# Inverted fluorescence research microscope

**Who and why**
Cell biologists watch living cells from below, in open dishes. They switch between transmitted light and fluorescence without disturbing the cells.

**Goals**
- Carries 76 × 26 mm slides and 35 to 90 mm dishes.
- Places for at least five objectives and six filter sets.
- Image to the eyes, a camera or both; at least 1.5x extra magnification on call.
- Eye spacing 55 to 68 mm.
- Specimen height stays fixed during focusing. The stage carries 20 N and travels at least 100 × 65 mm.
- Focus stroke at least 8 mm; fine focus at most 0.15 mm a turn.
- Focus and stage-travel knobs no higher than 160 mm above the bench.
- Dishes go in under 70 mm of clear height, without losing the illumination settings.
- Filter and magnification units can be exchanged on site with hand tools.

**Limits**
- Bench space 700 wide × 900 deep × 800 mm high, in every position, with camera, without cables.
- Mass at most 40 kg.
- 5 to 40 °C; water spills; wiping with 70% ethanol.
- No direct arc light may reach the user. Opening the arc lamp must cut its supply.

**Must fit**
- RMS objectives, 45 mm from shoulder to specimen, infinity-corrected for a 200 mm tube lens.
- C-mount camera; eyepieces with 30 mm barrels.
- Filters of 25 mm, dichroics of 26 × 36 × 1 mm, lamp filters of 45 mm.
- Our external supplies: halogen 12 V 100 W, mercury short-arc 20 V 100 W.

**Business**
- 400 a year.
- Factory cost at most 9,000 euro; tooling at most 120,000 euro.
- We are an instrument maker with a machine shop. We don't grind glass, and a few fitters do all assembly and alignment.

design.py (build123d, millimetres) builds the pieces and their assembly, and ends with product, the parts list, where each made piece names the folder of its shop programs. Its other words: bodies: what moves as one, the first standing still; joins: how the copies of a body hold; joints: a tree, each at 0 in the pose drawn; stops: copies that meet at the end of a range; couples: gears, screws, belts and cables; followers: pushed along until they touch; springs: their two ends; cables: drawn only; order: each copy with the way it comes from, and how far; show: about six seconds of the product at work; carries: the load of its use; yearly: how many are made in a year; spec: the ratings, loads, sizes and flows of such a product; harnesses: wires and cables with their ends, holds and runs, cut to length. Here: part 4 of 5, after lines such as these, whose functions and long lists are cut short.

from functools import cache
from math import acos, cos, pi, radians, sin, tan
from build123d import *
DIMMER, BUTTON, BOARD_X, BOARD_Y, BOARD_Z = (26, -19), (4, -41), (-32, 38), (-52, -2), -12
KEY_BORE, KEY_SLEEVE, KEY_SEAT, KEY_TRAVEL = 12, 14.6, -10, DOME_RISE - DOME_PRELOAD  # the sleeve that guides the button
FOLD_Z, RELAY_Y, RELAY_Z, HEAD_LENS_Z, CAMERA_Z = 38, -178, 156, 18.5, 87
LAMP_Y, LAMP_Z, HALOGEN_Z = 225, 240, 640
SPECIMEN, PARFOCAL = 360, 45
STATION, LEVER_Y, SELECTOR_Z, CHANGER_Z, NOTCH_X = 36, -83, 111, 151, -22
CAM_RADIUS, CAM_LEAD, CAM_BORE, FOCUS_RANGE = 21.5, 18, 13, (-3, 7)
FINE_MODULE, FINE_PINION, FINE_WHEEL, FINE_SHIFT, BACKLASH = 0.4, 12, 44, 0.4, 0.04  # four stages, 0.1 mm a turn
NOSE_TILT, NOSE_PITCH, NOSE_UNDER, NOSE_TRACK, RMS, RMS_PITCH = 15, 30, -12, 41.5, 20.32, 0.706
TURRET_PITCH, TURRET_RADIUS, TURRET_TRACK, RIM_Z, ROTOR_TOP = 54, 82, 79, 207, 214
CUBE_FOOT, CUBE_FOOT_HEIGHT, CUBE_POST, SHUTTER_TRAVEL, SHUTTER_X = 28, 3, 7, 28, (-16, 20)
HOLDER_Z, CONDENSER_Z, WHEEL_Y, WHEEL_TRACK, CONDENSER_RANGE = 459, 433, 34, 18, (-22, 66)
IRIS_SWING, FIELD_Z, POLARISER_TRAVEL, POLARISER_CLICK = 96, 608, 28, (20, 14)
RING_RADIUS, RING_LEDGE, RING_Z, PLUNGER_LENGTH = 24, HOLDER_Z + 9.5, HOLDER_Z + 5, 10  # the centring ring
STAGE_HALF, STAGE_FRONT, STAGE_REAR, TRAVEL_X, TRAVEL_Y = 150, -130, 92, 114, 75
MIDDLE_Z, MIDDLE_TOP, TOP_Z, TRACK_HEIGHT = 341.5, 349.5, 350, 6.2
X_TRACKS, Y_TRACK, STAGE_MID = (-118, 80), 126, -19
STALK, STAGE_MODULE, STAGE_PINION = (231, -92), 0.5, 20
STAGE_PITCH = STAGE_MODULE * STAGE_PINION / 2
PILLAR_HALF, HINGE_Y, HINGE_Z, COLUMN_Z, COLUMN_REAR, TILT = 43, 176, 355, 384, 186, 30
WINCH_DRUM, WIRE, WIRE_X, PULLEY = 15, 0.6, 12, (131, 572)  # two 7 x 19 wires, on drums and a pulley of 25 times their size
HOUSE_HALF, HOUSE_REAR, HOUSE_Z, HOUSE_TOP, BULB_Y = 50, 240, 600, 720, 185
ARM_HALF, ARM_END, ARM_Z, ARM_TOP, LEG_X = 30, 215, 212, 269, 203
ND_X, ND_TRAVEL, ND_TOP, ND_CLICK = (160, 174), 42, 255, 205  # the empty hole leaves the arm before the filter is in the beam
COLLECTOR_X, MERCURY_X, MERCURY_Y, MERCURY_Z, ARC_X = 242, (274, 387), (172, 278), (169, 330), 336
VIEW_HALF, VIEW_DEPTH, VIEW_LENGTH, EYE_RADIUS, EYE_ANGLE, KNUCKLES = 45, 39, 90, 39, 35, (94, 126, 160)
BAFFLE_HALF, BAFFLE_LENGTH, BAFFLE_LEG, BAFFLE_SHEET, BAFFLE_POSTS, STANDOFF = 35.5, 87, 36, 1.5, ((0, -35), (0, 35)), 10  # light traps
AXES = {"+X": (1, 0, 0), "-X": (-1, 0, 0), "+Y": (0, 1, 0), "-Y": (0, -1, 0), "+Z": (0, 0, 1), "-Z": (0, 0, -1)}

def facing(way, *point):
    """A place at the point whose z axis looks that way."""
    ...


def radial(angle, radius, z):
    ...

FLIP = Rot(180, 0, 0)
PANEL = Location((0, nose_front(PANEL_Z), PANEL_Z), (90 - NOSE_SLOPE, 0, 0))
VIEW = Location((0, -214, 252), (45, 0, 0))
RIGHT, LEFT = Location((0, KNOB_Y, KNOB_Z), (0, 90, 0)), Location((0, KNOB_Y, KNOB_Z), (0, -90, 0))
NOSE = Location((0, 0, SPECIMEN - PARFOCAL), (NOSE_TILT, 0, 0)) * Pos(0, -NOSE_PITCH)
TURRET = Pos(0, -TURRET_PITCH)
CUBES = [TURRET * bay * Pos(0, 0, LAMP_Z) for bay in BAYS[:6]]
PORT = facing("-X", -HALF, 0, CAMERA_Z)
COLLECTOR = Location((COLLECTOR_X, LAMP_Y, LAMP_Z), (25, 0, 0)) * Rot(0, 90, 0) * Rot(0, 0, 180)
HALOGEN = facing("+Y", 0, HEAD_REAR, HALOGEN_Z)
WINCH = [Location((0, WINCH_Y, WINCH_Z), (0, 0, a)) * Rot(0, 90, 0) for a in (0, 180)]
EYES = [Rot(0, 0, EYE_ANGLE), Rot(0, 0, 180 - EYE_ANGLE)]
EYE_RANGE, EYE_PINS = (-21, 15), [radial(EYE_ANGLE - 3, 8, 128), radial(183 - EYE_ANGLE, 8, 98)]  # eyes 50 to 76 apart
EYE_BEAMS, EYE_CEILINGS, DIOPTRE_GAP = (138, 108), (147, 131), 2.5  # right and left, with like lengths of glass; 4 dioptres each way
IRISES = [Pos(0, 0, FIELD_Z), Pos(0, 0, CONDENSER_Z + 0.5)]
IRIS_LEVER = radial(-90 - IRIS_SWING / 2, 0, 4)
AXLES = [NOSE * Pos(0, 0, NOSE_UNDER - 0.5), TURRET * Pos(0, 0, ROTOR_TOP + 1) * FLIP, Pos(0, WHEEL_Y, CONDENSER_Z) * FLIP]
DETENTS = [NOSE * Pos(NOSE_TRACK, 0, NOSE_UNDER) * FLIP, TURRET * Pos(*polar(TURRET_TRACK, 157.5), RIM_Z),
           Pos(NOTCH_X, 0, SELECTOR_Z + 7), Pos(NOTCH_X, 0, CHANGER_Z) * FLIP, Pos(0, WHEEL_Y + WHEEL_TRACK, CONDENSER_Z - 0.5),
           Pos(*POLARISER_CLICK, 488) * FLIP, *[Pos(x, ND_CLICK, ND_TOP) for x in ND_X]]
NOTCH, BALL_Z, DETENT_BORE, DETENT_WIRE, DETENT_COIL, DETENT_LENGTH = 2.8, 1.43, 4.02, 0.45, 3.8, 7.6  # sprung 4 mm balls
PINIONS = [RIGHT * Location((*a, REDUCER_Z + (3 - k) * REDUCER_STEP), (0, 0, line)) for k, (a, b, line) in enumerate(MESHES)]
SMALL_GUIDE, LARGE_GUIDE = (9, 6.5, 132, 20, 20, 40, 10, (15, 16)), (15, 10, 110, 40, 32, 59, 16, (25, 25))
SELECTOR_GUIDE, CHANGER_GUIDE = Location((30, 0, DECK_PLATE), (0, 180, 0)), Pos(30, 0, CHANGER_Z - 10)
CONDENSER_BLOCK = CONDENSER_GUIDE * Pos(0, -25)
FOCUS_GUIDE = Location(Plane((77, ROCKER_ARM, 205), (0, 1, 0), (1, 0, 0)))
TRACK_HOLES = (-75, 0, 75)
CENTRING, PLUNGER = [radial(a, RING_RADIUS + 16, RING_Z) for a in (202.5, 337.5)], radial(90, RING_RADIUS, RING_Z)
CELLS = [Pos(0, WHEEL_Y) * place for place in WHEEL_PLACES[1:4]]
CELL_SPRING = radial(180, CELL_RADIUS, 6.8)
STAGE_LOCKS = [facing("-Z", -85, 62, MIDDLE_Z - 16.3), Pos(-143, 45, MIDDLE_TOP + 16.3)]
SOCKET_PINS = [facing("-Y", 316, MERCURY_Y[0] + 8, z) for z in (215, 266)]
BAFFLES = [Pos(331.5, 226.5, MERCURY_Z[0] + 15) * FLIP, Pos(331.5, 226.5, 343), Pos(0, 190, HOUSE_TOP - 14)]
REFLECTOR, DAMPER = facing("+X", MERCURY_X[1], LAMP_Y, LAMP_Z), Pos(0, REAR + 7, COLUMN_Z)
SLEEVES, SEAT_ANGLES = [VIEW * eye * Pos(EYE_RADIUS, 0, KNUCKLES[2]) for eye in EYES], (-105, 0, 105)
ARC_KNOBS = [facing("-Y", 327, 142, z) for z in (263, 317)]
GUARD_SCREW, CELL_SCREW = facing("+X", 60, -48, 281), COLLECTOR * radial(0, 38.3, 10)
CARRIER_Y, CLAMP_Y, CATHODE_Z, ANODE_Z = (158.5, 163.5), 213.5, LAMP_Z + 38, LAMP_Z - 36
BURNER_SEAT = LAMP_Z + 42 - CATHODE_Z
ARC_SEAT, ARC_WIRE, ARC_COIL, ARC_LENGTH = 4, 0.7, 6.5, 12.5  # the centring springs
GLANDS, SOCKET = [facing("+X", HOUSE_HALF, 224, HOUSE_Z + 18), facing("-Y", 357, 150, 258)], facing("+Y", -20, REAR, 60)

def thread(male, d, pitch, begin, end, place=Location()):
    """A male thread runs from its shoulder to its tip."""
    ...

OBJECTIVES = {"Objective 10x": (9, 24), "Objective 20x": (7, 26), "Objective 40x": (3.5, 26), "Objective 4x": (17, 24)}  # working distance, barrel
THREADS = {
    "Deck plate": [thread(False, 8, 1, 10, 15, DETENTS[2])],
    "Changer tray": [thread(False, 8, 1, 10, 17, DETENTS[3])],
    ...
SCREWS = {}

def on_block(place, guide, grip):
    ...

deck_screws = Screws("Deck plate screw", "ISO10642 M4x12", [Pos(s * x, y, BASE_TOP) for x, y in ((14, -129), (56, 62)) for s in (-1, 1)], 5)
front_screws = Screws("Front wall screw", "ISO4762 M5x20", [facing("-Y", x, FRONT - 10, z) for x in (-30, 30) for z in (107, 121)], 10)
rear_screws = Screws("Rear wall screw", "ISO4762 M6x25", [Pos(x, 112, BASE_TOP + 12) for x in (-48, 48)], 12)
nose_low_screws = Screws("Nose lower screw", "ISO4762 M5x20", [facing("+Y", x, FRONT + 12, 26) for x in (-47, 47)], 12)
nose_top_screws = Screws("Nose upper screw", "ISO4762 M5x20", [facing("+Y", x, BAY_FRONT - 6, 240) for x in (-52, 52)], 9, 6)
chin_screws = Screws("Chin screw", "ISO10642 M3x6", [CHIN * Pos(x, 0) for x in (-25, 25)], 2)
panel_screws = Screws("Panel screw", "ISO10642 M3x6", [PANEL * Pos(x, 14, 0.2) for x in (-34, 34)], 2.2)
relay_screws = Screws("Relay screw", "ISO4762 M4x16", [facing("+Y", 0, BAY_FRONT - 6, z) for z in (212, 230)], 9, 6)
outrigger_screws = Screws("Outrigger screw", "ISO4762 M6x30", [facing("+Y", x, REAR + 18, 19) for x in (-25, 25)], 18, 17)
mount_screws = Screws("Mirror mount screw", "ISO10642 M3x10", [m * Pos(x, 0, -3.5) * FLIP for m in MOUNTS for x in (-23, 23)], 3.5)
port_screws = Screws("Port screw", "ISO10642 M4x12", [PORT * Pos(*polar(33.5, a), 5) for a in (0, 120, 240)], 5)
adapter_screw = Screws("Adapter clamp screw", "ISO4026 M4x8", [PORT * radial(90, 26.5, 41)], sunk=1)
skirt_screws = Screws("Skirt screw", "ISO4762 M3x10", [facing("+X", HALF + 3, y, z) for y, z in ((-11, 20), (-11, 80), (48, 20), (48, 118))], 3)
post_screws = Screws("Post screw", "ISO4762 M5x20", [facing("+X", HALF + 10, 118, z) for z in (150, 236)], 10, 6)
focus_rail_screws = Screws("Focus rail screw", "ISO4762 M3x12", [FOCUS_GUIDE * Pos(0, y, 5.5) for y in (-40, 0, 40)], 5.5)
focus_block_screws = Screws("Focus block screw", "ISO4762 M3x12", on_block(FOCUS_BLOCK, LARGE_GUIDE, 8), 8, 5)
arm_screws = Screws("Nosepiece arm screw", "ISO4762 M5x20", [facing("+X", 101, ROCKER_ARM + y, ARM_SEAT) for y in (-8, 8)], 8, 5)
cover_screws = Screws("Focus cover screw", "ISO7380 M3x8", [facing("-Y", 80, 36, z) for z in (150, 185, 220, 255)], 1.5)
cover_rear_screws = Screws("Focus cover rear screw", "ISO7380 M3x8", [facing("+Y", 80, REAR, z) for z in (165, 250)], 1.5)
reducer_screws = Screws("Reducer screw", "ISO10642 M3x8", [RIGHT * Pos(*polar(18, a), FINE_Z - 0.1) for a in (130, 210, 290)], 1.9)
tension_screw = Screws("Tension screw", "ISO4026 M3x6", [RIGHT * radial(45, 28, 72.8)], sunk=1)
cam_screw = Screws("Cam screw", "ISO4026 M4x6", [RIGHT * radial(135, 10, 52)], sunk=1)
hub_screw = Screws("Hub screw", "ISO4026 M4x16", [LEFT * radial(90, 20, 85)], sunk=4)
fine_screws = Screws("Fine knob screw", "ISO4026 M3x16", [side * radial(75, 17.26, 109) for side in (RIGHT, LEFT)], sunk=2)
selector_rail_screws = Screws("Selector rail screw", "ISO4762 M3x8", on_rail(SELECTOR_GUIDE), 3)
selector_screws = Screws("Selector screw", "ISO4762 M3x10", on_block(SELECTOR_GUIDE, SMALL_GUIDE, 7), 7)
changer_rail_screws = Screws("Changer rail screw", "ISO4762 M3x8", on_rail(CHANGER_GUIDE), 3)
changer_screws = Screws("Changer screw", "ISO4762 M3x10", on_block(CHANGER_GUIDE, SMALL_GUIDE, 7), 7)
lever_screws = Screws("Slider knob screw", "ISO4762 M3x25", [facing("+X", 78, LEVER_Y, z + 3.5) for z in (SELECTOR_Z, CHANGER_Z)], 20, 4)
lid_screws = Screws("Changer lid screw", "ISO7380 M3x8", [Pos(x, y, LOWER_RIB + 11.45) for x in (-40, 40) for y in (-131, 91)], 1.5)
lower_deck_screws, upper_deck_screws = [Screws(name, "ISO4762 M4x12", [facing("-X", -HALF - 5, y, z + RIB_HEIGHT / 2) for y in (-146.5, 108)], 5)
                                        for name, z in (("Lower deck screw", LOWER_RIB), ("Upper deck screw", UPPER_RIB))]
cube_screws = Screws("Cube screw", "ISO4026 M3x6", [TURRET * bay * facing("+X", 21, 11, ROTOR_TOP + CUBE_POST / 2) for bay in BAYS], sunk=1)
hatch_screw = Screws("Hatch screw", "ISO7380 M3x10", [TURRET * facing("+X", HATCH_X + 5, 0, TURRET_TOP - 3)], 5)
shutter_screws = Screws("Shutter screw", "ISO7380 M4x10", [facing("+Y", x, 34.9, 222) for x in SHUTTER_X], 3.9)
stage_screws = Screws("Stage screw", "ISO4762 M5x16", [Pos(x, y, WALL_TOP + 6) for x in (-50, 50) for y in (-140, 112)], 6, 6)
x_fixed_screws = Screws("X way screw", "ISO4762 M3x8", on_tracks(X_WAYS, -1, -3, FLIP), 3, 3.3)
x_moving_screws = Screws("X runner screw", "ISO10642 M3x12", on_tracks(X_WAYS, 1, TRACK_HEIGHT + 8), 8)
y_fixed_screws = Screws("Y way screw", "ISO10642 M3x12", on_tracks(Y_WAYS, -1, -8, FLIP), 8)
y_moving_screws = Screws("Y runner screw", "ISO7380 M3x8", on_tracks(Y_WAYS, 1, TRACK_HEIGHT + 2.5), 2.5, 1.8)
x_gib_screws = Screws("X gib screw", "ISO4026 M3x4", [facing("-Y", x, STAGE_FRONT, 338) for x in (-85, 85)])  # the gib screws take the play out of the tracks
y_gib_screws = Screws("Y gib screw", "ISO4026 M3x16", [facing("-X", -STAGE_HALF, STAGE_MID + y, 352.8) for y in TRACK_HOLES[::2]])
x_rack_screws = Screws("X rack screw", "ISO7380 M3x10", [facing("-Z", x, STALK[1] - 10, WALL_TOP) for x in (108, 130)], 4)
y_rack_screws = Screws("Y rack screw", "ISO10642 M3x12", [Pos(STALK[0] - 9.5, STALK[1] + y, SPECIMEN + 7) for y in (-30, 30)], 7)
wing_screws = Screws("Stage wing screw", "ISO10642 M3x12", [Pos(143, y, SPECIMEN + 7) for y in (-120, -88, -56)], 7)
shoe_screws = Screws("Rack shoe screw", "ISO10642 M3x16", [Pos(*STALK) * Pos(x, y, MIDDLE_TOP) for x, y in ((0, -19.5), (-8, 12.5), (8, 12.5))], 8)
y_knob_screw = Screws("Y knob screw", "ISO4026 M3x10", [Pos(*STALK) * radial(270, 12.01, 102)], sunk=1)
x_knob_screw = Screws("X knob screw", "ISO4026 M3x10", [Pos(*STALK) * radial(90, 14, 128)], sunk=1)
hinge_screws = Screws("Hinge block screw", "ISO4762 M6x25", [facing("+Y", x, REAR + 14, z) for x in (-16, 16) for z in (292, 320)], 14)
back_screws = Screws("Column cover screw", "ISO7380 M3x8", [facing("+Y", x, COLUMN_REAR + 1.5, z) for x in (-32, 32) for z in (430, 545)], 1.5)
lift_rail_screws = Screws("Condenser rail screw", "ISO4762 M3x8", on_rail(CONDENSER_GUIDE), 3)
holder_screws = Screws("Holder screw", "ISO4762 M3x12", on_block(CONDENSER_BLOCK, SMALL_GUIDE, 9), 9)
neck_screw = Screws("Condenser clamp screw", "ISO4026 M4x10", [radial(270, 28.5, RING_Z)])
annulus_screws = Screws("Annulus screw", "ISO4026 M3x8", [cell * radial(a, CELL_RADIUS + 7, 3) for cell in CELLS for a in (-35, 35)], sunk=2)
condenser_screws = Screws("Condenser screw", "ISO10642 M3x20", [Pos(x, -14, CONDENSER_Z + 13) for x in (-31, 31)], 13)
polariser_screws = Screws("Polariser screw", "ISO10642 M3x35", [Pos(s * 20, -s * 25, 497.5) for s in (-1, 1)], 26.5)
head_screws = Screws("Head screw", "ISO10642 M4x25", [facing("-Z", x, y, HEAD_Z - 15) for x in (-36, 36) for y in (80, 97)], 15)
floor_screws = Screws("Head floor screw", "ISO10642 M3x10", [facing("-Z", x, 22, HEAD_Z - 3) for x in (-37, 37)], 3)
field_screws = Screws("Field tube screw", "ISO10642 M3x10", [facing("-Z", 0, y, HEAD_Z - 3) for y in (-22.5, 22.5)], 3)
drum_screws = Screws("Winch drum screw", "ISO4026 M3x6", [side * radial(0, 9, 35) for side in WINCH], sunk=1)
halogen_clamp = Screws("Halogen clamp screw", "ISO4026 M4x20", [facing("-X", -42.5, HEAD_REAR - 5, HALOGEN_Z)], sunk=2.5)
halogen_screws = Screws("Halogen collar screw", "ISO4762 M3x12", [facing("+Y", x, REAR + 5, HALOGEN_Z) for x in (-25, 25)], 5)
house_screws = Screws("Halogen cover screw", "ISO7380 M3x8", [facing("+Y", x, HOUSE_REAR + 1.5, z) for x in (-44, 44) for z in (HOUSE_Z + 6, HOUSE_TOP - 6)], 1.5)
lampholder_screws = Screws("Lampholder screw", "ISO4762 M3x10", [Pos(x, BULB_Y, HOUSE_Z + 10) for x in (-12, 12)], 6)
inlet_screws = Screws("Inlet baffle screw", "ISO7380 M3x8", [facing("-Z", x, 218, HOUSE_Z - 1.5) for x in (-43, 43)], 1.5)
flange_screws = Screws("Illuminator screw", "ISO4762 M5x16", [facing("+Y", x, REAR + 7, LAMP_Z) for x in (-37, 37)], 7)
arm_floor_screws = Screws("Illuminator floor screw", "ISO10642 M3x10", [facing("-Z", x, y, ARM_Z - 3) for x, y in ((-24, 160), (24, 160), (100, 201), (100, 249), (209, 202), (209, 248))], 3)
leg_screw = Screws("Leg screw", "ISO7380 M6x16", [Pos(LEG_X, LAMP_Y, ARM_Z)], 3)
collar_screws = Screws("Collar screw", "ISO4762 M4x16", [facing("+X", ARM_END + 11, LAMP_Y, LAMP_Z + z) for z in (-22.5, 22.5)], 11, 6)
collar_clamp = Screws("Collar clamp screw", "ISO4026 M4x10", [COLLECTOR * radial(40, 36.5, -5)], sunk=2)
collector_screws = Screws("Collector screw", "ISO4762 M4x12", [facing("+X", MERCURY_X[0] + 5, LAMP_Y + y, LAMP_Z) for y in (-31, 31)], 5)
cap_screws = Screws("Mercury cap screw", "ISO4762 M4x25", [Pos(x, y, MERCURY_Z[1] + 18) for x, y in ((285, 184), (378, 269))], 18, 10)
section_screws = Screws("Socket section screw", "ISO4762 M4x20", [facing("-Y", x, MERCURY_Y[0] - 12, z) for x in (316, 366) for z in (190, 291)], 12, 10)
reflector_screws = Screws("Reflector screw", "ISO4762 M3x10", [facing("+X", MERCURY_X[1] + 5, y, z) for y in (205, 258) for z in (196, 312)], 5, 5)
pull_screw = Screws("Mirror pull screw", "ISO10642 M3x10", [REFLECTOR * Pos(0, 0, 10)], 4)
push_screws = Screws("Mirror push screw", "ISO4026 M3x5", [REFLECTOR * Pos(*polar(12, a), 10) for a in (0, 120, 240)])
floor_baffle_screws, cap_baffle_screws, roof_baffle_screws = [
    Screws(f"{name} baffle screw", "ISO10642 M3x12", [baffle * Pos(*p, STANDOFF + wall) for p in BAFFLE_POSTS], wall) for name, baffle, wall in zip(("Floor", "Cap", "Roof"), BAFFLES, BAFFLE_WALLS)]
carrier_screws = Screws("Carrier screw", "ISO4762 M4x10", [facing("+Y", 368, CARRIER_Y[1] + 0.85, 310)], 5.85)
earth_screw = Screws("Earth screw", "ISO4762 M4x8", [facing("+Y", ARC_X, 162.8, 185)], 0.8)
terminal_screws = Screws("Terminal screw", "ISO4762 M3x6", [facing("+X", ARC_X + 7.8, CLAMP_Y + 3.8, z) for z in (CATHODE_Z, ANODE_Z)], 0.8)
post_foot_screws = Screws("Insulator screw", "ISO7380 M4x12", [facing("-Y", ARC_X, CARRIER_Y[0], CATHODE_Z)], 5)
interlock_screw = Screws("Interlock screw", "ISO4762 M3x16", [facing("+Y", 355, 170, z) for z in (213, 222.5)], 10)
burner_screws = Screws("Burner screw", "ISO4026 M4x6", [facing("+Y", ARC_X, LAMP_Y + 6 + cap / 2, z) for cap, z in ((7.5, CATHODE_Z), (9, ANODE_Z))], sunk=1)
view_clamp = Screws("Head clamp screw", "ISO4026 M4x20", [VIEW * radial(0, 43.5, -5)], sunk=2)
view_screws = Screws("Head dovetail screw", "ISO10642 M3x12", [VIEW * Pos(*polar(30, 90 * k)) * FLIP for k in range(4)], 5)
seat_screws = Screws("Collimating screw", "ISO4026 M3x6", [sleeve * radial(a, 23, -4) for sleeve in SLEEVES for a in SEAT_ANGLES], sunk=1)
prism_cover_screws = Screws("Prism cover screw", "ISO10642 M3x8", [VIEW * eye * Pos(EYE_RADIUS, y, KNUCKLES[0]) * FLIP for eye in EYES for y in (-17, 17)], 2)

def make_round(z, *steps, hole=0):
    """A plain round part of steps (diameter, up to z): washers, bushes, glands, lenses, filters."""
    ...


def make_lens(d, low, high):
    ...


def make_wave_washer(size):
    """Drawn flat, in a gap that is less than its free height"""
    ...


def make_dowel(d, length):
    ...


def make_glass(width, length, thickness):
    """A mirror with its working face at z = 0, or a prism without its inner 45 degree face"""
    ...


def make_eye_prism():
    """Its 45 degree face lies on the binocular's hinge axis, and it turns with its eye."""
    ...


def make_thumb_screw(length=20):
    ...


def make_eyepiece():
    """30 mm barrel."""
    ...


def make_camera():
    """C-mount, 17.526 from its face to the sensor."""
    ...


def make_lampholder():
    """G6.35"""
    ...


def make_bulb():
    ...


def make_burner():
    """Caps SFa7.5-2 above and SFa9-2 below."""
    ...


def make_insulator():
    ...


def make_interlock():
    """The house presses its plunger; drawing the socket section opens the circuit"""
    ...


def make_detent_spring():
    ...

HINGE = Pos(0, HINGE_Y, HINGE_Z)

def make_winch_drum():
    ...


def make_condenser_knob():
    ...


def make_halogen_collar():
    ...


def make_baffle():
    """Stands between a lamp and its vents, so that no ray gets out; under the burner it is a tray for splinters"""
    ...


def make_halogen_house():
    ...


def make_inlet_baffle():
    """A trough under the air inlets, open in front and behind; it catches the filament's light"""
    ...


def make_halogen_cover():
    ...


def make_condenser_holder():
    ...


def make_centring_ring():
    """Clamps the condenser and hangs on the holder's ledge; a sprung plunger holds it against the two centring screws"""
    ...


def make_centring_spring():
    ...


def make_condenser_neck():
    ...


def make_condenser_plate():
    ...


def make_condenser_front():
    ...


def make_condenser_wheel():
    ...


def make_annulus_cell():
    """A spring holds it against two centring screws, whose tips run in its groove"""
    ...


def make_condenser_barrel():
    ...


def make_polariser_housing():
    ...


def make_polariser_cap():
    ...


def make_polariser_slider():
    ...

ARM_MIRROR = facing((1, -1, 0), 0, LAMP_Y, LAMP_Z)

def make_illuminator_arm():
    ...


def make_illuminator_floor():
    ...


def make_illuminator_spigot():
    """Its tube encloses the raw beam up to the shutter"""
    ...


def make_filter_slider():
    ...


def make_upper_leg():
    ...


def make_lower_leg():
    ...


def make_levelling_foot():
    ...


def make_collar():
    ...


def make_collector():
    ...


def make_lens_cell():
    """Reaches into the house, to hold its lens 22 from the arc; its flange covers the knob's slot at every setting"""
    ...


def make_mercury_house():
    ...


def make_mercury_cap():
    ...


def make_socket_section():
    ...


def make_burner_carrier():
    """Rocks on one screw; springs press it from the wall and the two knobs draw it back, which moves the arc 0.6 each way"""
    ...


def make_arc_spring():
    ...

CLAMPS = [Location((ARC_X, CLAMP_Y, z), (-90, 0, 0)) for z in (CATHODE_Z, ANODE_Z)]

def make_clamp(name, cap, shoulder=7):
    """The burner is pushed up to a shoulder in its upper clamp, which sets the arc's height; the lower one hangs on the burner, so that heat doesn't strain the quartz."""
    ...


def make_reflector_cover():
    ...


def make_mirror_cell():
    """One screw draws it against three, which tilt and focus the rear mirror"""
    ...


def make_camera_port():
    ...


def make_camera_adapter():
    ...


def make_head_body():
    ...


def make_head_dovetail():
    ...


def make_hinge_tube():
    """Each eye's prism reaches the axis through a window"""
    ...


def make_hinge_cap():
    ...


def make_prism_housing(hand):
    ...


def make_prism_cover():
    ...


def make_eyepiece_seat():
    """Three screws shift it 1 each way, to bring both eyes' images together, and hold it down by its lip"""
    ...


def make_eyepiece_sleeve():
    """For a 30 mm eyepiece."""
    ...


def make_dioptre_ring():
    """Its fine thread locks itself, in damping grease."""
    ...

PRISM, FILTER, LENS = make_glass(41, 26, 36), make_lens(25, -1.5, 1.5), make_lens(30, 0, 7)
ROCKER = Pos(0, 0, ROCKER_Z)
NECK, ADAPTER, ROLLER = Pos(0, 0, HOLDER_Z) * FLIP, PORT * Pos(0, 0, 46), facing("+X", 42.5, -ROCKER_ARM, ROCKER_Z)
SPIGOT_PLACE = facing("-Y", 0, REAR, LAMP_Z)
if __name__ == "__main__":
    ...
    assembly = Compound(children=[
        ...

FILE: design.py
        *[side * make_winch_drum() for side in WINCH],  # Winch drum
        *[side * Pos(0, 0, 38.25) * make_wave_washer(6) for side in WINCH],  # Winch washer
        *[side * make_condenser_knob() for side in WINCH],  # Condenser knob
        HALOGEN * make_halogen_collar(),  # Halogen collar-1
        HALOGEN * make_lens(40, 20, 29),  # Halogen collector-1
        Location() * make_halogen_house(),  # Halogen house-1
        Location() * make_halogen_cover(),  # Halogen cover-1
        Location() * make_inlet_baffle(),  # Inlet baffle-1
        *[place * make_baffle() for place in BAFFLES],  # Lamp baffle
        *[place * Pos(*p) * make_round(0, (4.2, STANDOFF), hole=3) for place in BAFFLES for p in BAFFLE_POSTS],  # Baffle standoff

        Pos(0, BULB_Y, HOUSE_Z + 4) * make_lampholder(),  # Lampholder-1
        Pos(0, BULB_Y, HOUSE_Z + 18) * make_bulb(),  # Halogen bulb-1
        GLANDS[0] * make_round(-6, (12, 0), (15, 3), (11, 6), hole=5.6),  # Halogen gland-1
        Location() * make_condenser_holder(),  # Condenser holder-1
        *[place * make_thumb_screw(16) for place in CENTRING],  # Centring screw
        Location() * make_centring_ring(),  # Centring ring-1
        PLUNGER * make_dowel(6, PLUNGER_LENGTH),  # Plunger-1
        PLUNGER * Pos(0, 0, PLUNGER_LENGTH) * make_centring_spring(),  # Centring spring-1
        NECK * make_condenser_neck(),  # Condenser neck-1
        Location() * make_condenser_plate(),  # Condenser plate-1
        Location() * make_condenser_front(),  # Condenser front-1
        Pos(0, WHEEL_Y) * make_condenser_wheel(),  # Condenser wheel-1
        *[cell * make_annulus_cell() for cell in CELLS],  # Annulus cell
        *[cell * make_lens(17, 7, 9) for cell in CELLS],  # Phase annulus
        *[cell * CELL_SPRING * make_detent_spring() for cell in CELLS],  # Annulus spring
        Pos(0, 0, 414) * make_condenser_barrel(),  # Condenser barrel-1
        Pos(0, 0, 386) * make_lens(32, 0, 24),  # Condenser lens-1
        Location() * make_polariser_housing(),  # Polariser housing-1
        Location() * make_polariser_cap(),  # Polariser cap-1
        Location() * make_polariser_slider(),  # Polariser slider-1
        Pos(0, 0, 491) * FILTER,  # Polariser-1
        facing("-X", -22, 0, 491) * make_dowel(3, 24),  # Polariser pin-1
        Location() * make_illuminator_arm(),  # Illuminator arm-1
        Location() * make_illuminator_floor(),  # Illuminator floor-1
        SPIGOT_PLACE * make_illuminator_spigot(),  # Illuminator spigot-1
        SPIGOT_PLACE * make_lens(32, 18, 24),  # Illuminator lens-1
        ARM_MIRROR * make_glass(44, 44, 3),  # Illuminator mirror-1
        *[Pos(x, 0) * make_filter_slider() for x in ND_X],  # Filter slider
        *[facing("+X", x, LAMP_Y + ND_TRAVEL, LAMP_Z) * FILTER for x in ND_X],  # Density filter
        Pos(LEG_X, LAMP_Y) * make_upper_leg(),  # Upper leg-1
        Pos(LEG_X, LAMP_Y) * make_lower_leg(),  # Lower leg-1
        Pos(LEG_X, LAMP_Y) * make_levelling_foot(),  # Levelling foot-1
        COLLECTOR * make_collar(),  # Collar-1
        COLLECTOR * make_lens(30, -17, -12),  # Lens array-1
        COLLECTOR * make_collector(),  # Collector-1
        COLLECTOR * make_lens_cell(),  # Lens cell-1
        COLLECTOR * make_lens(25, 68, 76),  # Collector lens-1
        CELL_SCREW * make_thumb_screw(),  # Collector knob-1
        Location() * make_mercury_house(),  # Mercury house-1
        Location() * make_mercury_cap(),  # Mercury cap-1
        Location() * make_reflector_cover(),  # Reflector cover-1
        REFLECTOR * make_mirror_cell(),  # Mirror cell-1
        REFLECTOR * make_lens(36, -4.5, -1),  # Rear mirror-1
        *[place * make_dowel(4, 24) for place in SOCKET_PINS],  # Socket pin
        Location() * make_socket_section(),  # Socket section-1
        Location() * make_burner_carrier(),  # Burner carrier-1
        *[place * make_thumb_screw(25) for place in ARC_KNOBS],  # Arc knob
        *[place * FLIP * Pos(0, 0, ARC_SEAT) * make_arc_spring() for place in ARC_KNOBS],  # Arc spring
        carrier_screws.places[0] * Pos(0, 0, -0.8) * make_wave_washer(4),  # Carrier washer-1
        facing("+Y", ARC_X, CARRIER_Y[1], CATHODE_Z) * make_insulator(),  # Insulator-1
        CLAMPS[0] * make_clamp("Burner clamp", 7.5, BURNER_SEAT),  # Burner clamp-1
        CLAMPS[1] * make_clamp("Anode clamp", 9),  # Anode clamp-1
        *terminal_screws.copies(),  # Terminal screw
        *earth_screw.copies(),  # Earth screw
        Pos(ARC_X, LAMP_Y, LAMP_Z) * make_burner(),  # Mercury burner-1
        Location() * make_interlock(),  # Interlock switch-1
        GLANDS[1] * make_round(-6, (16, 0), (19, 3), (14, 6), hole=8),  # Mercury gland-1
        PORT * make_camera_port(),  # Camera port-1
        ADAPTER * make_camera_adapter(),  # Camera adapter-1
        ADAPTER * Pos(0, 0, 46) * make_camera(),  # Camera-1
        VIEW * make_head_body(),  # Head body-1
        VIEW * make_head_dovetail(),  # Head dovetail-1
        VIEW * Pos(0, 0, HEAD_LENS_Z) * LENS,  # Head lens-1
        VIEW * make_hinge_tube(),  # Hinge tube-1
        *[VIEW * place * make_dowel(3, 12) for place in EYE_PINS],  # Eye stop pin
        VIEW * EYES[0] * Pos(0, 0, EYE_BEAMS[0]) * make_eye_prism(),  # Eye prism-1
        VIEW * EYES[1] * Pos(0, 0, EYE_BEAMS[1]) * make_eye_prism(),  # Eye splitter-1
        VIEW * Pos(0, 0, KNUCKLES[2] + 0.05) * make_wave_washer(16),  # Eye washer-1
        VIEW * make_hinge_cap(),  # Hinge cap-1
        VIEW * EYES[0] * make_prism_housing(1),  # Right prism housing-1
        VIEW * EYES[1] * make_prism_housing(-1),  # Left prism housing-1
        VIEW * EYES[0] * Pos(EYE_RADIUS, 0, EYE_CEILINGS[0]) * make_glass(18, 18, 18),  # Right prism-1
        VIEW * EYES[1] * Pos(EYE_RADIUS, 0, EYE_CEILINGS[1]) * make_glass(18, 18, 32),  # Left prism-1
        *[VIEW * eye * make_prism_cover() for eye in EYES],  # Prism cover
        *[place * make_eyepiece_seat() for place in SLEEVES],  # Eyepiece seat
        SLEEVES[0] * make_dioptre_ring(),  # Dioptre ring-1
        SLEEVES[1] * make_eyepiece_sleeve(),  # Eyepiece sleeve-1
        *[place * Pos(0, 0, 28) * make_eyepiece() for place in SLEEVES],  # Eyepiece
        *deck_screws.copies(),  # Deck plate screw
        *front_screws.copies(),  # Front wall screw
        *rear_screws.copies(),  # Rear wall screw
        *nose_low_screws.copies(),  # Nose lower screw
        *nose_top_screws.copies(),  # Nose upper screw
        *chin_screws.copies(),  # Chin screw
        *panel_screws.copies(),  # Panel screw
        *relay_screws.copies(),  # Relay screw
        *outrigger_screws.copies(),  # Outrigger screw
        *mount_screws.copies(),  # Mirror mount screw
        *port_screws.copies(),  # Port screw
        *adapter_screw.copies(),  # Adapter clamp screw
        *skirt_screws.copies(),  # Skirt screw
        *post_screws.copies(),  # Post screw
        *focus_rail_screws.copies(),  # Focus rail screw
        *focus_block_screws.copies(),  # Focus block screw
        *arm_screws.copies(),  # Nosepiece arm screw
        *cover_screws.copies(),  # Focus cover screw
        *cover_rear_screws.copies(),  # Focus cover rear screw
        *reducer_screws.copies(),  # Reducer screw
        *cam_screw.copies(),  # Cam screw
        *hub_screw.copies(),  # Hub screw
        *fine_screws.copies(),  # Fine knob screw
        *selector_rail_screws.copies(),  # Selector rail screw
        *selector_screws.copies(),  # Selector screw
        *changer_rail_screws.copies(),  # Changer rail screw
        *changer_screws.copies(),  # Changer screw
        *lever_screws.copies(),  # Slider knob screw
        *lid_screws.copies(),  # Changer lid screw
        *cube_screws.copies(),  # Cube screw
        *hatch_screw.copies(),  # Hatch screw
        *shutter_screws.copies(),  # Shutter screw
        *stage_screws.copies(),  # Stage screw
        *x_fixed_screws.copies(),  # X way screw
        *x_moving_screws.copies(),  # X runner screw
        *y_fixed_screws.copies(),  # Y way screw
        *y_moving_screws.copies(),  # Y runner screw
        *x_rack_screws.copies(),  # X rack screw
        *y_rack_screws.copies(),  # Y rack screw
        *wing_screws.copies(),  # Stage wing screw
        *shoe_screws.copies(),  # Rack shoe screw
        *x_gib_screws.copies(),  # X gib screw
        *y_gib_screws.copies(),  # Y gib screw
        *y_knob_screw.copies(),  # Y knob screw
        *x_knob_screw.copies(),  # X knob screw
        *hinge_screws.copies(),  # Hinge block screw
        *back_screws.copies(),  # Column cover screw
        *lift_rail_screws.copies(),  # Condenser rail screw
        *holder_screws.copies(),  # Holder screw
        *neck_screw.copies(),  # Condenser clamp screw
        *annulus_screws.copies(),  # Annulus screw
        *condenser_screws.copies(),  # Condenser screw
        *polariser_screws.copies(),  # Polariser screw
        *head_screws.copies(),  # Head screw
        *floor_screws.copies(),  # Head floor screw
        *field_screws.copies(),  # Field tube screw
        *drum_screws.copies(),  # Winch drum screw
        *halogen_clamp.copies(),  # Halogen clamp screw
        *halogen_screws.copies(),  # Halogen collar screw
        *house_screws.copies(),  # Halogen cover screw
        *lampholder_screws.copies(),  # Lampholder screw
        *flange_screws.copies(),  # Illuminator screw
        *arm_floor_screws.copies(),  # Illuminator floor screw
        *leg_screw.copies(),  # Leg screw
        *collar_screws.copies(),  # Collar screw
        *collar_clamp.copies(),  # Collar clamp screw
        *collector_screws.copies(),  # Collector screw
        *cap_screws.copies(),  # Mercury cap screw
        *section_screws.copies(),  # Socket section screw
        *reflector_screws.copies(),  # Reflector screw
        *pull_screw.copies(),  # Mirror pull screw
        *push_screws.copies(),  # Mirror push screw
        *floor_baffle_screws.copies(),  # Floor baffle screw
        *cap_baffle_screws.copies(),  # Cap baffle screw
        *roof_baffle_screws.copies(),  # Roof baffle screw
        *inlet_screws.copies(),  # Inlet baffle screw
        *carrier_screws.copies(),  # Carrier screw
        *post_foot_screws.copies(),  # Insulator screw
        *interlock_screw.copies(),  # Interlock screw
        *burner_screws.copies(),  # Burner screw
        *view_clamp.copies(),  # Head clamp screw
        *view_screws.copies(),  # Head dovetail screw
        *seat_screws.copies(),  # Collimating screw
        *prism_cover_screws.copies(),  # Prism cover screw
        *lower_deck_screws.copies(),  # Lower deck screw
        *upper_deck_screws.copies(),  # Upper deck screw
    ])


# The product

WHITE, BLACK, ANODISED = "#e8e9e8 paint", "#27292b paint", "#1e2022 anodised"
CAST, ALUMINIUM, SHEET, BRASS, STAINLESS = "aluminium A356", "aluminium 6061-T6", "aluminium 5052-H32", "brass C360", "stainless steel 303"
MADE = {
    (CAST, WHITE): "Base, Nose, Head body",
    (CAST, BLACK): "Front wall, Rear wall, Outrigger, Nosepiece arm, Changer tray, Turret housing, Hinge block, Column, Lamp head, Halogen house, Condenser holder, "
                   "Illuminator arm, Mercury house, Mercury cap, Socket section, Right prism housing, Left prism housing",
    (ALUMINIUM, ANODISED): "Deck plate, Mirror mount, Relay mount, Slider, Tension ring, Coarse drum, Reducer cover, Coarse hub, Fine knob, Focus post, Focus slide, Prism slider, "
                           "Nosepiece cap, Turret rotor, Cube, Stage base, Stage middle, Stage top, Stage wing, Stalk, X knob, Y knob, Field tube, Lever knob, Winch drum, "
                           "Halogen collar, Condenser neck, Condenser plate, Condenser front, Condenser wheel, Condenser barrel, Illuminator spigot, Upper leg, Lower leg, "
                           "Collar, Collector, Reflector cover, Camera port, Camera adapter, Head dovetail, Hinge cap, Dioptre ring, Eyepiece sleeve, Polariser housing, Polariser cap, "
                           "Drip ring, Rack shoe, Annulus cell, Mirror cell",
    (SHEET, ANODISED): "Changer lid, Shutter, Pin cover, Head floor, Filter holder, Illuminator floor, Filter slider, Prism cover, Lamp baffle, Inlet baffle",
    (SHEET, "aluminium"): "Chin plate, Polariser slider",
    (SHEET, BLACK): "Focus cover, Column cover, Halogen cover",
    (BRASS, "brass"): "Focus bush, Fine pinion, Reducer wheel, Cam, Rocker, Detent body, Axle spacer, Stalk bush, Top bush, X pinion, Y pinion, Cam hub, Hinge bush",
    (BRASS, "blackened brass"): "Left bush, X rack, Y rack, Winch bush, Lens cell, Hinge tube, Levelling foot, Centring ring, Eyepiece seat",
    (BRASS, "chrome"): "Nosepiece disc, Burner clamp, Anode clamp",
    (STAINLESS, "stainless steel"): "Fine shaft, Cam tube, Rocker stud, Axle, Outer shaft, Inner shaft, Winch shaft",
    ("stainless steel 304", "stainless steel"): "Burner carrier, Arc spring",
    ("stainless steel 304", "blackened steel"): "Stage insert",
    ("alloy steel 42CrMo4", "blackened steel"): "Reducer pinion, Output wheel",
    ("spring steel", "steel"): "Detent spring, Annulus spring, Centring spring",
    ("ABS", "#dfe1e0 plastic"): "Skirt, Screw cover",
    ("ABS", "#2b2d2f plastic"): "Panel, Panel window, Dimmer knob, Condenser knob",
    ("ABS", "white plastic"): "Label strip",
    ("PA12", "black plastic"): "Port cap, Slot blank, Slider knob, Spill guard, Shutter knob, Hatch",
    ("acetal (POM)", "black plastic"): "Pulley, Lamp button",
    ("rubber EPDM", "black rubber"): "Coarse grip",
    ("FR4", "green plastic"): "Dimmer board",
    ("stainless spring steel 301", "stainless steel"): "Snap dome",
}
STANDARD = {
    "Foot": "FOOT 20x6", "Board screw": "TAPPING 2.9x9.5", "Detent ball": "BALL 4", "Tension washer": "DIN137 M12", "Eye washer": "DIN137 M16", "Shutter washer": "DIN137 M4",
    "X washer": "DIN137 M8", "Hinge washer": "DIN137 M10", "Winch washer": "DIN137 M6", "Rocker clip": "DIN6799 6", "Drag ring": "ORING 5.5x1.5",
    "Carrier washer": "DIN137 M4", "Follower pin": "ISO2338 6x16", "Lifting pin": "ISO2338 10x50", "X stop pin": "ISO2338 3x16", "Y stop pin": "ISO2338 3x12",
    "Eye stop pin": "ISO2338 3x12", "Hinge pin": "ISO2338 10x70", "Pulley pin": "ISO2338 6x85", "Bearing inner ring": "BEARING 688", "Bearing outer ring": "BEARING 688",
    "Roller inner ring": "BEARING 686", "Roller outer ring": "BEARING 686", "Clutch washer": "DIN137 M12", "Clutch nut": "ISO4035 M12x1", "Baffle standoff": "STANDOFF M3x10",
    "Post dowel": "ISO2338 4x24", "Arm dowel": "ISO2338 4x24", "Socket pin": "ISO2338 4x24", "Cube stop pin": "ISO2338 3x8", "Plunger": "ISO2338 6x10",
    "Field lever": "ROD M3x55", "Aperture lever": "ROD M3x30", **{name: screws.standard for name, screws in SCREWS.items()},
}
GLASS = {
    "Fold mirror": "elliptical mirror 28 x 40", "Relay lens": "achromat 30, f 175", "Relay mirror": "front-surface mirror 26 x 60", "Tube lens": "tube lens 30, f 200",
    "Camera prism": "prism 26 x 36 x 41, 100% to the side", "Splitter prism": "prism 26 x 36 x 41, 50:50", "Clear prism": "glass block 26 x 36 x 41",
    "Changer lens 2x": "afocal lens 2x",
    "Changer lens 1.6x": "afocal lens 1.6x", "Dichroic mirror": "dichroic mirror 26 x 36 x 1", "Excitation filter": "band-pass filter 25", "Barrier filter": "long-pass filter 25",
    "Specimen slide": "microscope slide 76 x 26", "Head mirror": "front-surface mirror 36 x 46", "Field lens": "lens 38", "Lamp filter": "glass filter 45",
    "Halogen collector": "heat-absorbing aspheric lens 40", "Phase annulus": "phase annulus 17", "Condenser lens": "condenser lens group NA 0.55, f 20", "Polariser": "polarising filter 25",
    "Illuminator lens": "quartz lens 32", "Illuminator mirror": "front-surface mirror 44 x 44", "Density filter": "neutral density filter 25", "Lens array": "fly-eye lens 30",
    "Collector lens": "quartz collector lens 25, f 22", "Rear mirror": "concave mirror 36", "Head lens": "achromat 30, f 175",
    "Eye splitter": "beam-splitting prism 14 x 26, 50:50", "Eye prism": "right-angle prism 14 x 26",
    "Right prism": "prism 18 x 18", "Left prism": "prism 18 x 32", "Halogen bulb": "halogen bulb 12 V 100 W G6.35", "Mercury burner": "mercury short-arc lamp 20 V 100 W",
}
THUMB = "knurled thumb screw M4x"
UNITS = {  # name of the unit, material, finish, grams
    "Guide rail, Guide block": ("linear guide 9 x 132", "steel", "steel", None), "Focus rail, Focus block": ("linear guide 15 x 110", "steel", "steel", None),
    "X way, X runner": ("ball track 16 x 6 x 230", "steel", "steel", None), "Y way, Y runner": ("ball track 16 x 6 x 180", "steel", "steel", None),
    "Iris case, Iris ring": ("iris diaphragm 44", "aluminium", ANODISED, 10), "Drum circlip": ("DIN 471 circlip 12", "spring steel", "blackened steel", None),
    "Potentiometer, Potentiometer shaft": ("potentiometer 10k, 9 mm", "steel", "steel", 2), "Retaining tape": ("self-adhesive polyester dot 20 x 0.05", "PET", "clear", None),
    "Control socket": ("M12 panel socket, 4 poles", "brass", "nickel", 20), "Interlock switch": ("ceramic micro switch 250 V 5 A", "ceramic", "white ceramic", 6),
    "Lampholder": ("ceramic lampholder G6.35, 10 A, spring terminals", "ceramic", "white ceramic", 10), "Insulator": ("steatite standoff 12 x 50, M4", "ceramic", "white ceramic", 14),
    "Halogen gland": ("low cable gland M12 x 1.5", "brass", "blackened steel", 6), "Mercury gland": ("low cable gland M16 x 1.5", "brass", "blackened steel", 10),
    **{name: (f"hardened dowel ISO 8734 {size}", "steel", "steel", None) for name, size in (("Lay pin", "2 x 18"), ("Cam stop pin", "4 x 28"), ("Polariser pin", "3 x 24"))},
    "Tension plug": ("nylon rod 2.4 x 14", "PA6", "white plastic", None), "Tilt damper, Damper rod": ("miniature shock absorber 8 x 26, stroke 5, 1 J", "steel", "steel", None),
    "Arc knob": (THUMB + "25, phenolic head", "steel", "black plastic", None), "Collector knob": (THUMB + "20, phenolic head", "steel", "black plastic", None),
    "Centring screw, Stage lock": (THUMB + "16", "steel", "blackened steel", None), "Guard screw": (THUMB + "20, chrome", "steel", "chrome", None),
    "Eyepiece": ("eyepiece 10x, field 22", "aluminium", "#33363a plastic", 110), "Camera": ("C-mount camera, USB, 5 V 4 W", "aluminium", BLACK, 700),
    **{name: (name.lower() + ", RMS", "brass", "chrome", 90) for name in OBJECTIVES},
}
BOUGHT_THREADS = {
    **{name: [thread(False, 3, 0.5, 0, -0.3 * guide[6] - 0.5, p) for p in on_block(Location(), guide, 0)] for name, guide in (("Guide block", SMALL_GUIDE), ("Focus block", LARGE_GUIDE))},
    **{f"{axis} {half}": [thread(False, 3, 0.5, 0.3, 5.9, Pos(x, y)) for y in TRACK_HOLES] for axis in "XY" for half, x in (("way", -4), ("runner", 4))},
    "Control socket": [thread(True, 16, 1.5, 0, -14)], "Halogen gland": [thread(True, 12, 1.5, 0, -6)], "Mercury gland": [thread(True, 16, 1.5, 0, -6)],
    **{name: [thread(True, 4, 0.7, 0, -length)] for name, length in (("Centring screw", 16), ("Stage lock", 16), ("Collector knob", 20), ("Guard screw", 20), ("Arc knob", 25))},
    **{name: [thread(True, RMS, RMS_PITCH, 0, -4.5)] for name in OBJECTIVES},
    "Camera": [thread(False, 25.4, 0.794, 0, 5)], "Insulator": [thread(False, 4, 0.7, 0, 9), thread(False, 4, 0.7, 41, 50)], "Iris ring": [thread(False, 3, 0.5, 14.3, 19, IRIS_LEVER)],
}
COUNT = {name: n for n, names in {
    2: "Mirror mount, Fold mirror, Slider, Slider knob, Lay pin, Coarse grip, Fine knob, Nosepiece cap, Shutter washer, X way, X runner, Y way, Y runner, Stalk bush, Hinge washer, "
       "Pin cover, Iris case, Iris ring, Lever knob, Lamp filter, Winch bush, Winch drum, Winch washer, Condenser knob, Centring screw, Filter slider, Density filter, Arc knob, "
       "Arc spring, Prism cover, Eyepiece, Eye stop pin, Drag ring, Post dowel, Arm dowel, Socket pin, Stage lock, Hinge bush, Eyepiece seat",
    3: "Guide rail, Guide block, Reducer pinion, Reducer wheel, Axle, Axle spacer, Phase annulus, Annulus cell, Annulus spring, Lamp baffle", 4: "Board screw, Filter holder, Screw cover",
    6: "Foot, Bearing inner ring, Bearing outer ring, Cube, Dichroic mirror, Excitation filter, Barrier filter, Baffle standoff",
    8: "Detent body, Detent spring, Detent ball, Cube stop pin"}.items() for name in names.split(", ")}
COUNT.update({name: len(screws.places) for name, screws in SCREWS.items()})

pieces = {name: {"folder": name.lower().replace(" ", "_"), "material": material, "finish": finish} for (material, finish), names in MADE.items() for name in names.split(", ")}
pieces |= {name: {"bought": standard} for name, standard in STANDARD.items()}
pieces |= {name: {"bought": what, "material": "glass", "finish": "clear"} for name, what in GLASS.items()}
pieces |= {name: {"bought": what, "material": material, "finish": finish, **({"grams": grams} if grams else {})}
           for names, (what, material, finish, grams) in UNITS.items() for name in names.split(", ")}
for name, listed in (THREADS | BOUGHT_THREADS).items():
    pieces[name]["threads"] = listed
for name in (*SCREWS, "Field lever", "Aperture lever"):
    pieces[name]["finish"] = "blackened steel"
pieces["Specimen slide"]["prop"] = pieces["Drum circlip"]["flexible"] = pieces["Snap dome"]["flexible"] = pieces["Retaining tape"]["flexible"] = True
pieces["Annulus spring"]["folder"] = pieces["Detent spring"]["folder"]
pieces["Eyepiece"]["inside"] = "#5a3446 plastic"


def copies(names):
    """The copies in a list of names: a piece's name stands for all of its copies."""
    return [copy for name in names.split(", ") for copy in ([name] if name not in pieces else [f"{name}-{k + 1}" for k in range(COUNT.get(name, 1))])]


def point(place, x=0, y=0, z=0):
    return [round(v, 3) for v in (place * Pos(x, y, z)).position]


def way(place):
    return list(AXES[place]) if isinstance(place, str) else [round(v, 6) for v in Plane(place).z_dir]


def put(names, side=None, travel=40):
    """A step of the assembly: from the side that an axis or a place's z names, or along a path."""
    how = {} if side is None else {"path": side} if isinstance(side, list) else {"from": way(side), "travel": travel}
    return [{"put": copies(names), **how}]


def screw(name, *numbers):
    screws = SCREWS[name]
    sides = {}
    for k in numbers or range(1, len(screws.places) + 1):
        sides.setdefault(tuple(way(screws.places[k - 1])), []).append(f"{name}-{k}")
    return [{"put": names, "from": list(side), "travel": screws.length + screws.sunk + 1} for side, names in sides.items()]


def group(name, side, travel, *steps):
    return [{"group": name, "steps": sum(steps, [])}, *put("@" + name, side, travel)]


def join(kind, pairs):
    """Pairs as "a: b"; where both have several copies, those of a are shared out evenly over those of b, in order."""
    lists = [[copies(side) for side in pair.split(": ")] for pair in pairs.split("; ")]
    return [[copy, b[k * len(b) // len(a)], kind] for a, b in lists for k, copy in enumerate(a)]


def joint(name, kind, on, place, axis=None, travel=None, holds_by=None, **more):
    more |= {"range": list(travel)} if travel else {}
    more |= {"holds_by": copies(holds_by) if "," in holds_by else holds_by} if holds_by else {}
    return {"name": name, "type": kind, "on": on, "moves": name, "at": point(place), "axis": way(axis or place), **more}


def stops(name, ends, between):
    return [{"joint": name, "at": end, "between": copies(between)} for end in ends]


def detent(k):
    return [step for name in ("ball", "spring", "body") for step in put(f"Detent {name}-{k}", DETENTS[k - 1], 60)]


def bearings(k):
    return [step for n in (2 * k - 1, 2 * k)[::-1 if k == 1 else 1] for step in put(f"Bearing inner ring-{n}, Bearing outer ring-{n}", AXLES[k - 1] * (FLIP if k == 1 else Pos()), 15)]


def cube(k):
    place = CUBES[k - 1]
    return group(f"cube {k}", place * Rot(-90, 0, 0), 45, put(f"Cube-{k}"), put(f"Barrier filter-{k}", "+Z"), put(f"Dichroic mirror-{k}", "+Z"),
                 put(f"Excitation filter-{k}", place * Rot(-90, 0, 0), 10)) + screw("Cube screw", k)


def mirror_mount(k):
    return group(f"mirror {k}", "-Z", 55, put(f"Mirror mount-{k}"), put(f"Fold mirror-{k}", "+Z")) + screw("Mirror mount screw", 2 * k - 1, 2 * k)


def baffle(k, side, travel):
    return group(f"baffle {k}", side, travel, put(f"Lamp baffle-{k}"), put(f"Baffle standoff-{2 * k - 1}, Baffle standoff-{2 * k}", BAFFLES[k - 1] * FLIP, 12))


def annulus(k):
    return put(f"Annulus spring-{k}", CELLS[k - 1] * CELL_SPRING * FLIP, 40) + group(f"annulus {k}", "+Z", 12, put(f"Annulus cell-{k}"), put(f"Phase annulus-{k}", "+Z", 5))


COARSE_RANGE = [360 * z / CAM_LEAD for z in FOCUS_RANGE]

STAGE_RATIO, WINCH_RATIO, GEAR_RATIO = STAGE_PITCH * pi / 180, -WINCH_DRUM * pi / 360, -FINE_PINION / FINE_WHEEL
X_RANGE, Y_RANGE, STATIONS = (-TRAVEL_X / 2, TRAVEL_X / 2), (-TRAVEL_Y / 2, TRAVEL_Y / 2), (-STATION - 0.5, STATION + 0.5)
DETENT_ON = ["focus", "frame", "frame", "frame", "centring", "condenser", "frame", "frame"]
DETENT_IN = copies("Nosepiece disc, Turret rotor, Slider, Condenser wheel, Polariser slider, Filter slider")
LOCK_RANGE, CENTRING_RANGE = (-154, 6200), (-360, 360)

bodies = {
    "frame": "Base",
    "dimmer": "Potentiometer shaft, Dimmer knob",
    "button": "Lamp button",
    "selector": "Slider-1, Guide block-1, Selector screw, Slider knob-1, Slider knob screw-1, Camera prism, Splitter prism, Clear prism",
    "changer": "Slider-2, Guide block-2, Changer screw, Slider knob-2, Slider knob screw-2, Changer lens 2x, Changer lens 1.6x",
    "tension": "Tension ring, Tension plug, Tension screw",
    "coarse": "Coarse drum, Lay pin, Reducer cover, Drag ring-1, Reducer screw, Coarse grip-1",
    "fine": "Fine shaft, Fine pinion, Fine knob, Fine knob screw",
    **{f"lay {k}": f"Reducer pinion-{k}, Reducer wheel-{k}" for k in (1, 2, 3)},
    "cam": "Cam tube, Output wheel, Cam hub, Cam screw, Clutch washer, Clutch nut, Coarse hub, Hub screw, Coarse grip-2",
    "clutch": "Cam",
    "rocker": "Rocker, Follower pin, Roller inner ring, Lifting pin",
    "roller": "Roller outer ring",
    "focus": "Focus slide, Focus block, Focus block screw, Nosepiece arm, Nosepiece arm screw, Arm dowel, Prism slider, Spill guard, Guard screw, Axle-1, Axle spacer-1, "
             "Bearing inner ring-1, Bearing inner ring-2, Detent body-1, Detent spring-1",
    "nosepiece": "Nosepiece disc, Nosepiece cap, Bearing outer ring-1, Bearing outer ring-2, " + ", ".join(OBJECTIVES),
    "turret": "Turret rotor, Cube, Cube screw, Cube stop pin, Dichroic mirror, Excitation filter, Barrier filter, Bearing outer ring-3, Bearing outer ring-4",
    "shutter": "Shutter, Shutter knob",
    "stage x": "Stage middle, X runner, X runner screw, Y way, Y way screw, Y stop pin, Stalk, Stalk bush, Top bush, Rack shoe, Rack shoe screw, X washer",
    "stage y": "Stage top, Y runner, Y runner screw, Stage insert, Stage wing, Stage wing screw, Y rack, Y rack screw, Y gib screw",
    "x lock": "Stage lock-1",
    "y lock": "Stage lock-2",
    "specimen": "Specimen slide",
    "x knob": "X knob, X knob screw, Outer shaft, X pinion",
    "y knob": "Y knob, Y knob screw, Inner shaft, Y pinion, Drag ring-2",
    "tilt": "Column, Hinge pin, Column cover, Column cover screw, Pulley pin, Guide rail-3, Condenser rail screw, Lamp head, Head screw, Head floor, Head floor screw, Head mirror, Field tube, "
            "Field tube screw, Field lens, Iris case-1, Filter holder, Lamp filter, Winch bush, Winch washer, Halogen collar, Halogen collar screw, Halogen clamp screw, "
            "Halogen collector, Halogen house, Halogen cover, Halogen cover screw, Lampholder, Lampholder screw, Halogen bulb, Halogen gland, "
            "Lamp baffle-3, Baffle standoff-5, Baffle standoff-6, Roof baffle screw, Inlet baffle, Inlet baffle screw",
    "damper": "Damper rod",
    "pulley": "Pulley",
    "winch": "Winch shaft, Winch drum, Winch drum screw, Condenser knob",
    "field iris": "Iris ring-1, Field lever, Lever knob-1",
    "condenser": "Condenser holder, Guide block-3, Holder screw, Centring spring, Polariser housing, Polariser cap, Polariser screw, Detent body-6, Detent spring-6",
    **{f"centring screw {k}": f"Centring screw-{k}" for k in (1, 2)},
    "plunger": "Plunger",
    "centring": "Centring ring, Condenser clamp screw, Condenser neck, Condenser plate, Condenser front, Condenser screw, Condenser barrel, Condenser lens, Iris case-2, "
                "Axle-3, Axle spacer-3, Bearing inner ring-5, Bearing inner ring-6, Detent body-5, Detent spring-5",
    "aperture iris": "Iris ring-2, Aperture lever, Lever knob-2",
    "phase wheel": "Condenser wheel, Phase annulus, Annulus cell, Annulus spring, Annulus screw, Bearing outer ring-5, Bearing outer ring-6",
    "polariser": "Polariser slider, Polariser, Polariser pin",
    **{f"density {k}": f"Filter slider-{k}, Density filter-{k}" for k in (1, 2)},
    "collector": "Lens cell, Collector lens, Collector knob",
    "right eye": "Right prism housing, Eye prism, Right prism, Prism cover-1, Prism cover screw-1, Prism cover screw-2, Eyepiece seat-1, "
                 "Collimating screw-1, Collimating screw-2, Collimating screw-3",
    "dioptre": "Dioptre ring, Eyepiece-1",
    "left eye": "Left prism housing, Eye splitter, Left prism, Prism cover-2, Prism cover screw-3, Prism cover screw-4, Eyepiece sleeve, Eyepiece-2, Eyepiece seat-2, "
                "Collimating screw-4, Collimating screw-5, Collimating screw-6",
    **{f"ball {k}": f"Detent ball-{k}" for k in range(1, len(DETENTS) + 1)},
}

joints = [
    joint("dimmer", "hinge", "frame", PANEL * Pos(*DIMMER), travel=(-135, 135), holds_by="Potentiometer, Potentiometer shaft"),
    joint("button", "slide", "frame", PANEL * Pos(*BUTTON), travel=(-KEY_TRAVEL, 0)),
    joint("selector", "slide", "frame", SELECTOR_GUIDE, "+Y", STATIONS, "Detent ball-3, Slider-1"),
    joint("changer", "slide", "frame", CHANGER_GUIDE, "+Y", STATIONS, "Detent ball-4, Slider-2"),
    joint("coarse", "hinge", "frame", RIGHT * Pos(0, 0, 80), None, COARSE_RANGE, "Tension washer, Coarse drum"),
    joint("tension", "screw", "frame", RIGHT * Pos(0, 0, 73), None, (-126, 108), "Tension plug, Focus bush", pitch=1),
    joint("fine", "hinge", "coarse", RIGHT * Pos(0, 0, 100), holds_by="Drag ring-1, Fine knob-1"),
    *[joint(f"lay {k}", "hinge", "coarse", PINIONS[k]) for k in (1, 2, 3)],
    joint("cam", "hinge", "coarse", RIGHT * Pos(0, 0, 80)),
    joint("clutch", "hinge", "cam", RIGHT * Pos(0, 0, 42), None, COARSE_RANGE, "Clutch washer, Cam"),
    joint("rocker", "hinge", "frame", ROCKER * Pos(54, 0), "+X", (-2.3, 5.2)),
    joint("roller", "hinge", "rocker", ROLLER),
    joint("focus", "slide", "frame", FOCUS_GUIDE, "+Z", FOCUS_RANGE),
    joint("nosepiece", "hinge", "focus", NOSE, holds_by="Detent ball-1, Nosepiece disc"),
    joint("turret", "hinge", "frame", TURRET * Pos(0, 0, RIM_Z), holds_by="Detent ball-2, Turret rotor"),
    joint("shutter", "slide", "frame", Pos(0, 32, 222), "+X", (0, SHUTTER_TRAVEL), "Shutter washer-1, Shutter"),
    joint("stage x", "slide", "frame", Pos(0, STAGE_MID, MIDDLE_Z), "+X", X_RANGE),
    joint("stage y", "slide", "stage x", Pos(0, STAGE_MID, TOP_Z), "+Y", Y_RANGE),
    joint("specimen", "slide", "stage y", Location((0, 0, SPECIMEN), (80, 0, 0)), None, (0, 70), loose=True),
    *[joint(name, "screw", on, place, None, LOCK_RANGE, pitch=0.7, comes_out=True) for name, on, place in zip(("x lock", "y lock"), ("frame", "stage y"), STAGE_LOCKS)],
    joint("x knob", "hinge", "stage x", Pos(*STALK, 139), None, [x / STAGE_RATIO for x in X_RANGE], "X washer, X knob"),
    joint("y knob", "hinge", "stage x", Pos(*STALK, 117), None, [y / STAGE_RATIO for y in Y_RANGE], "Drag ring-2, Top bush"),
    joint("tilt", "hinge", "frame", HINGE, "-X", (0, TILT), "Hinge washer-1, Column"),
    joint("damper", "slide", "frame", DAMPER, None, (0, 5)),
    joint("pulley", "hinge", "tilt", Pos(0, *PULLEY), "+X"),
    joint("winch", "hinge", "tilt", WINCH[0], None, [z / WINCH_RATIO for z in CONDENSER_RANGE[::-1]], "Winch washer-1, Winch drum-1"),
    joint("field iris", "hinge", "tilt", IRISES[0], None, (0, IRIS_SWING), "Iris case-1, Iris ring-1"),
    joint("condenser", "slide", "tilt", CONDENSER_BLOCK, "+Z", CONDENSER_RANGE),
    *[joint(f"centring screw {k + 1}", "screw", "condenser", place, None, CENTRING_RANGE, pitch=0.7) for k, place in enumerate(CENTRING)],
    # The ring slides along the tip of the second screw, and rolls on that of the first
    joint("centring", "turn-slide", "condenser", radial(202.5, RING_RADIUS, RING_Z), radial(67.5, 0, 0), about=[0, 0, 1], range={"slide": [-1.1, 1.1], "turn": [-2.6, 2.6]}),
    joint("plunger", "slide", "condenser", PLUNGER, None, (-1.5, 1.5)),
    joint("aperture iris", "hinge", "centring", IRISES[1], None, (0, IRIS_SWING), "Iris case-2, Iris ring-2"),
    joint("phase wheel", "hinge", "centring", AXLES[2], "+Z", holds_by="Detent ball-5, Condenser wheel"),
    joint("polariser", "slide", "condenser", Pos(0, 0, 491), "+X", (-POLARISER_TRAVEL, 0), "Detent ball-6, Polariser slider"),
    *[joint(f"density {k + 1}", "slide", "frame", Pos(x, LAMP_Y, LAMP_Z), "+Y", (-ND_TRAVEL, 0), f"Detent ball-{k + 7}, Filter slider-{k + 1}") for k, x in enumerate(ND_X)],
    joint("collector", "slide", "frame", COLLECTOR * Pos(0, 0, 10), None, (-3, 3), "Collector knob, Collector"),
    joint("right eye", "hinge", "frame", VIEW * Pos(0, 0, 140), None, EYE_RANGE, "Eye washer, Right prism housing"),
    joint("dioptre", "screw", "right eye", SLEEVES[0], None, (-360 * DIOPTRE_GAP, 2160), pitch=1, comes_out=True),
    joint("left eye", "hinge", "frame", VIEW * Pos(0, 0, 110), None, [-a for a in EYE_RANGE[::-1]], "Left prism housing, Hinge tube"),  # the eye washer presses it through the right one
    *[joint(f"ball {k + 1}", "slide", on, place * Pos(0, 0, BALL_Z), None, (0, 0.7)) for k, (on, place) in enumerate(zip(DETENT_ON, DETENTS))],
]

order = sum([
    put("Base"), put("Focus bush, Rocker stud, Cam stop pin", "+X"), put("Left bush", "-X"),
    group("rocker", [[-43, 0, 0], [0, 0, 120]], 0, put("Rocker"), put("Follower pin", "-X"), put("Roller inner ring, Roller outer ring", "-X"), put("Lifting pin", "+X")),
    put("Rocker clip", "+Z", 15), group("cam", [[-17, 0, 0], [0, 0, 110]], 0, put("Cam hub"), put("Cam", "-X"), put("Clutch washer", "-X"), put("Clutch nut", "-X")),
    put("Cam tube", "-X", 170), screw("Cam screw"),
    put("Tension ring", "+X"), put("Tension plug", tension_screw.places[0], 22), screw("Tension screw"),
    put("Tension washer", "+X"), put("Coarse drum", "+X"), put("Drum circlip", "+X"), put("Output wheel", "+X"), put("Lay pin", "+X"),
    *[group(f"lay {k}", "+X", 20, put(f"Reducer pinion-{k}"), put(f"Reducer wheel-{k}", "+X", 10)) for k in (3, 2, 1)],
    group("fine shaft", "+X", 220, put("Fine shaft"), put("Fine pinion", "+X")),
    put("Reducer cover", "+X"), put("Drag ring-1", "+X"), screw("Reducer screw"), put("Coarse grip-1", "+X", 45), put("Coarse hub", "-X"), screw("Hub screw"), put("Coarse grip-2", "-X", 45),
    put("Fine knob-1", "+X"), put("Fine knob-2", "-X"), screw("Fine knob screw"),
    mirror_mount(1), put("Control socket", "+Y"), put("Front wall", "-Y"), screw("Front wall screw"),
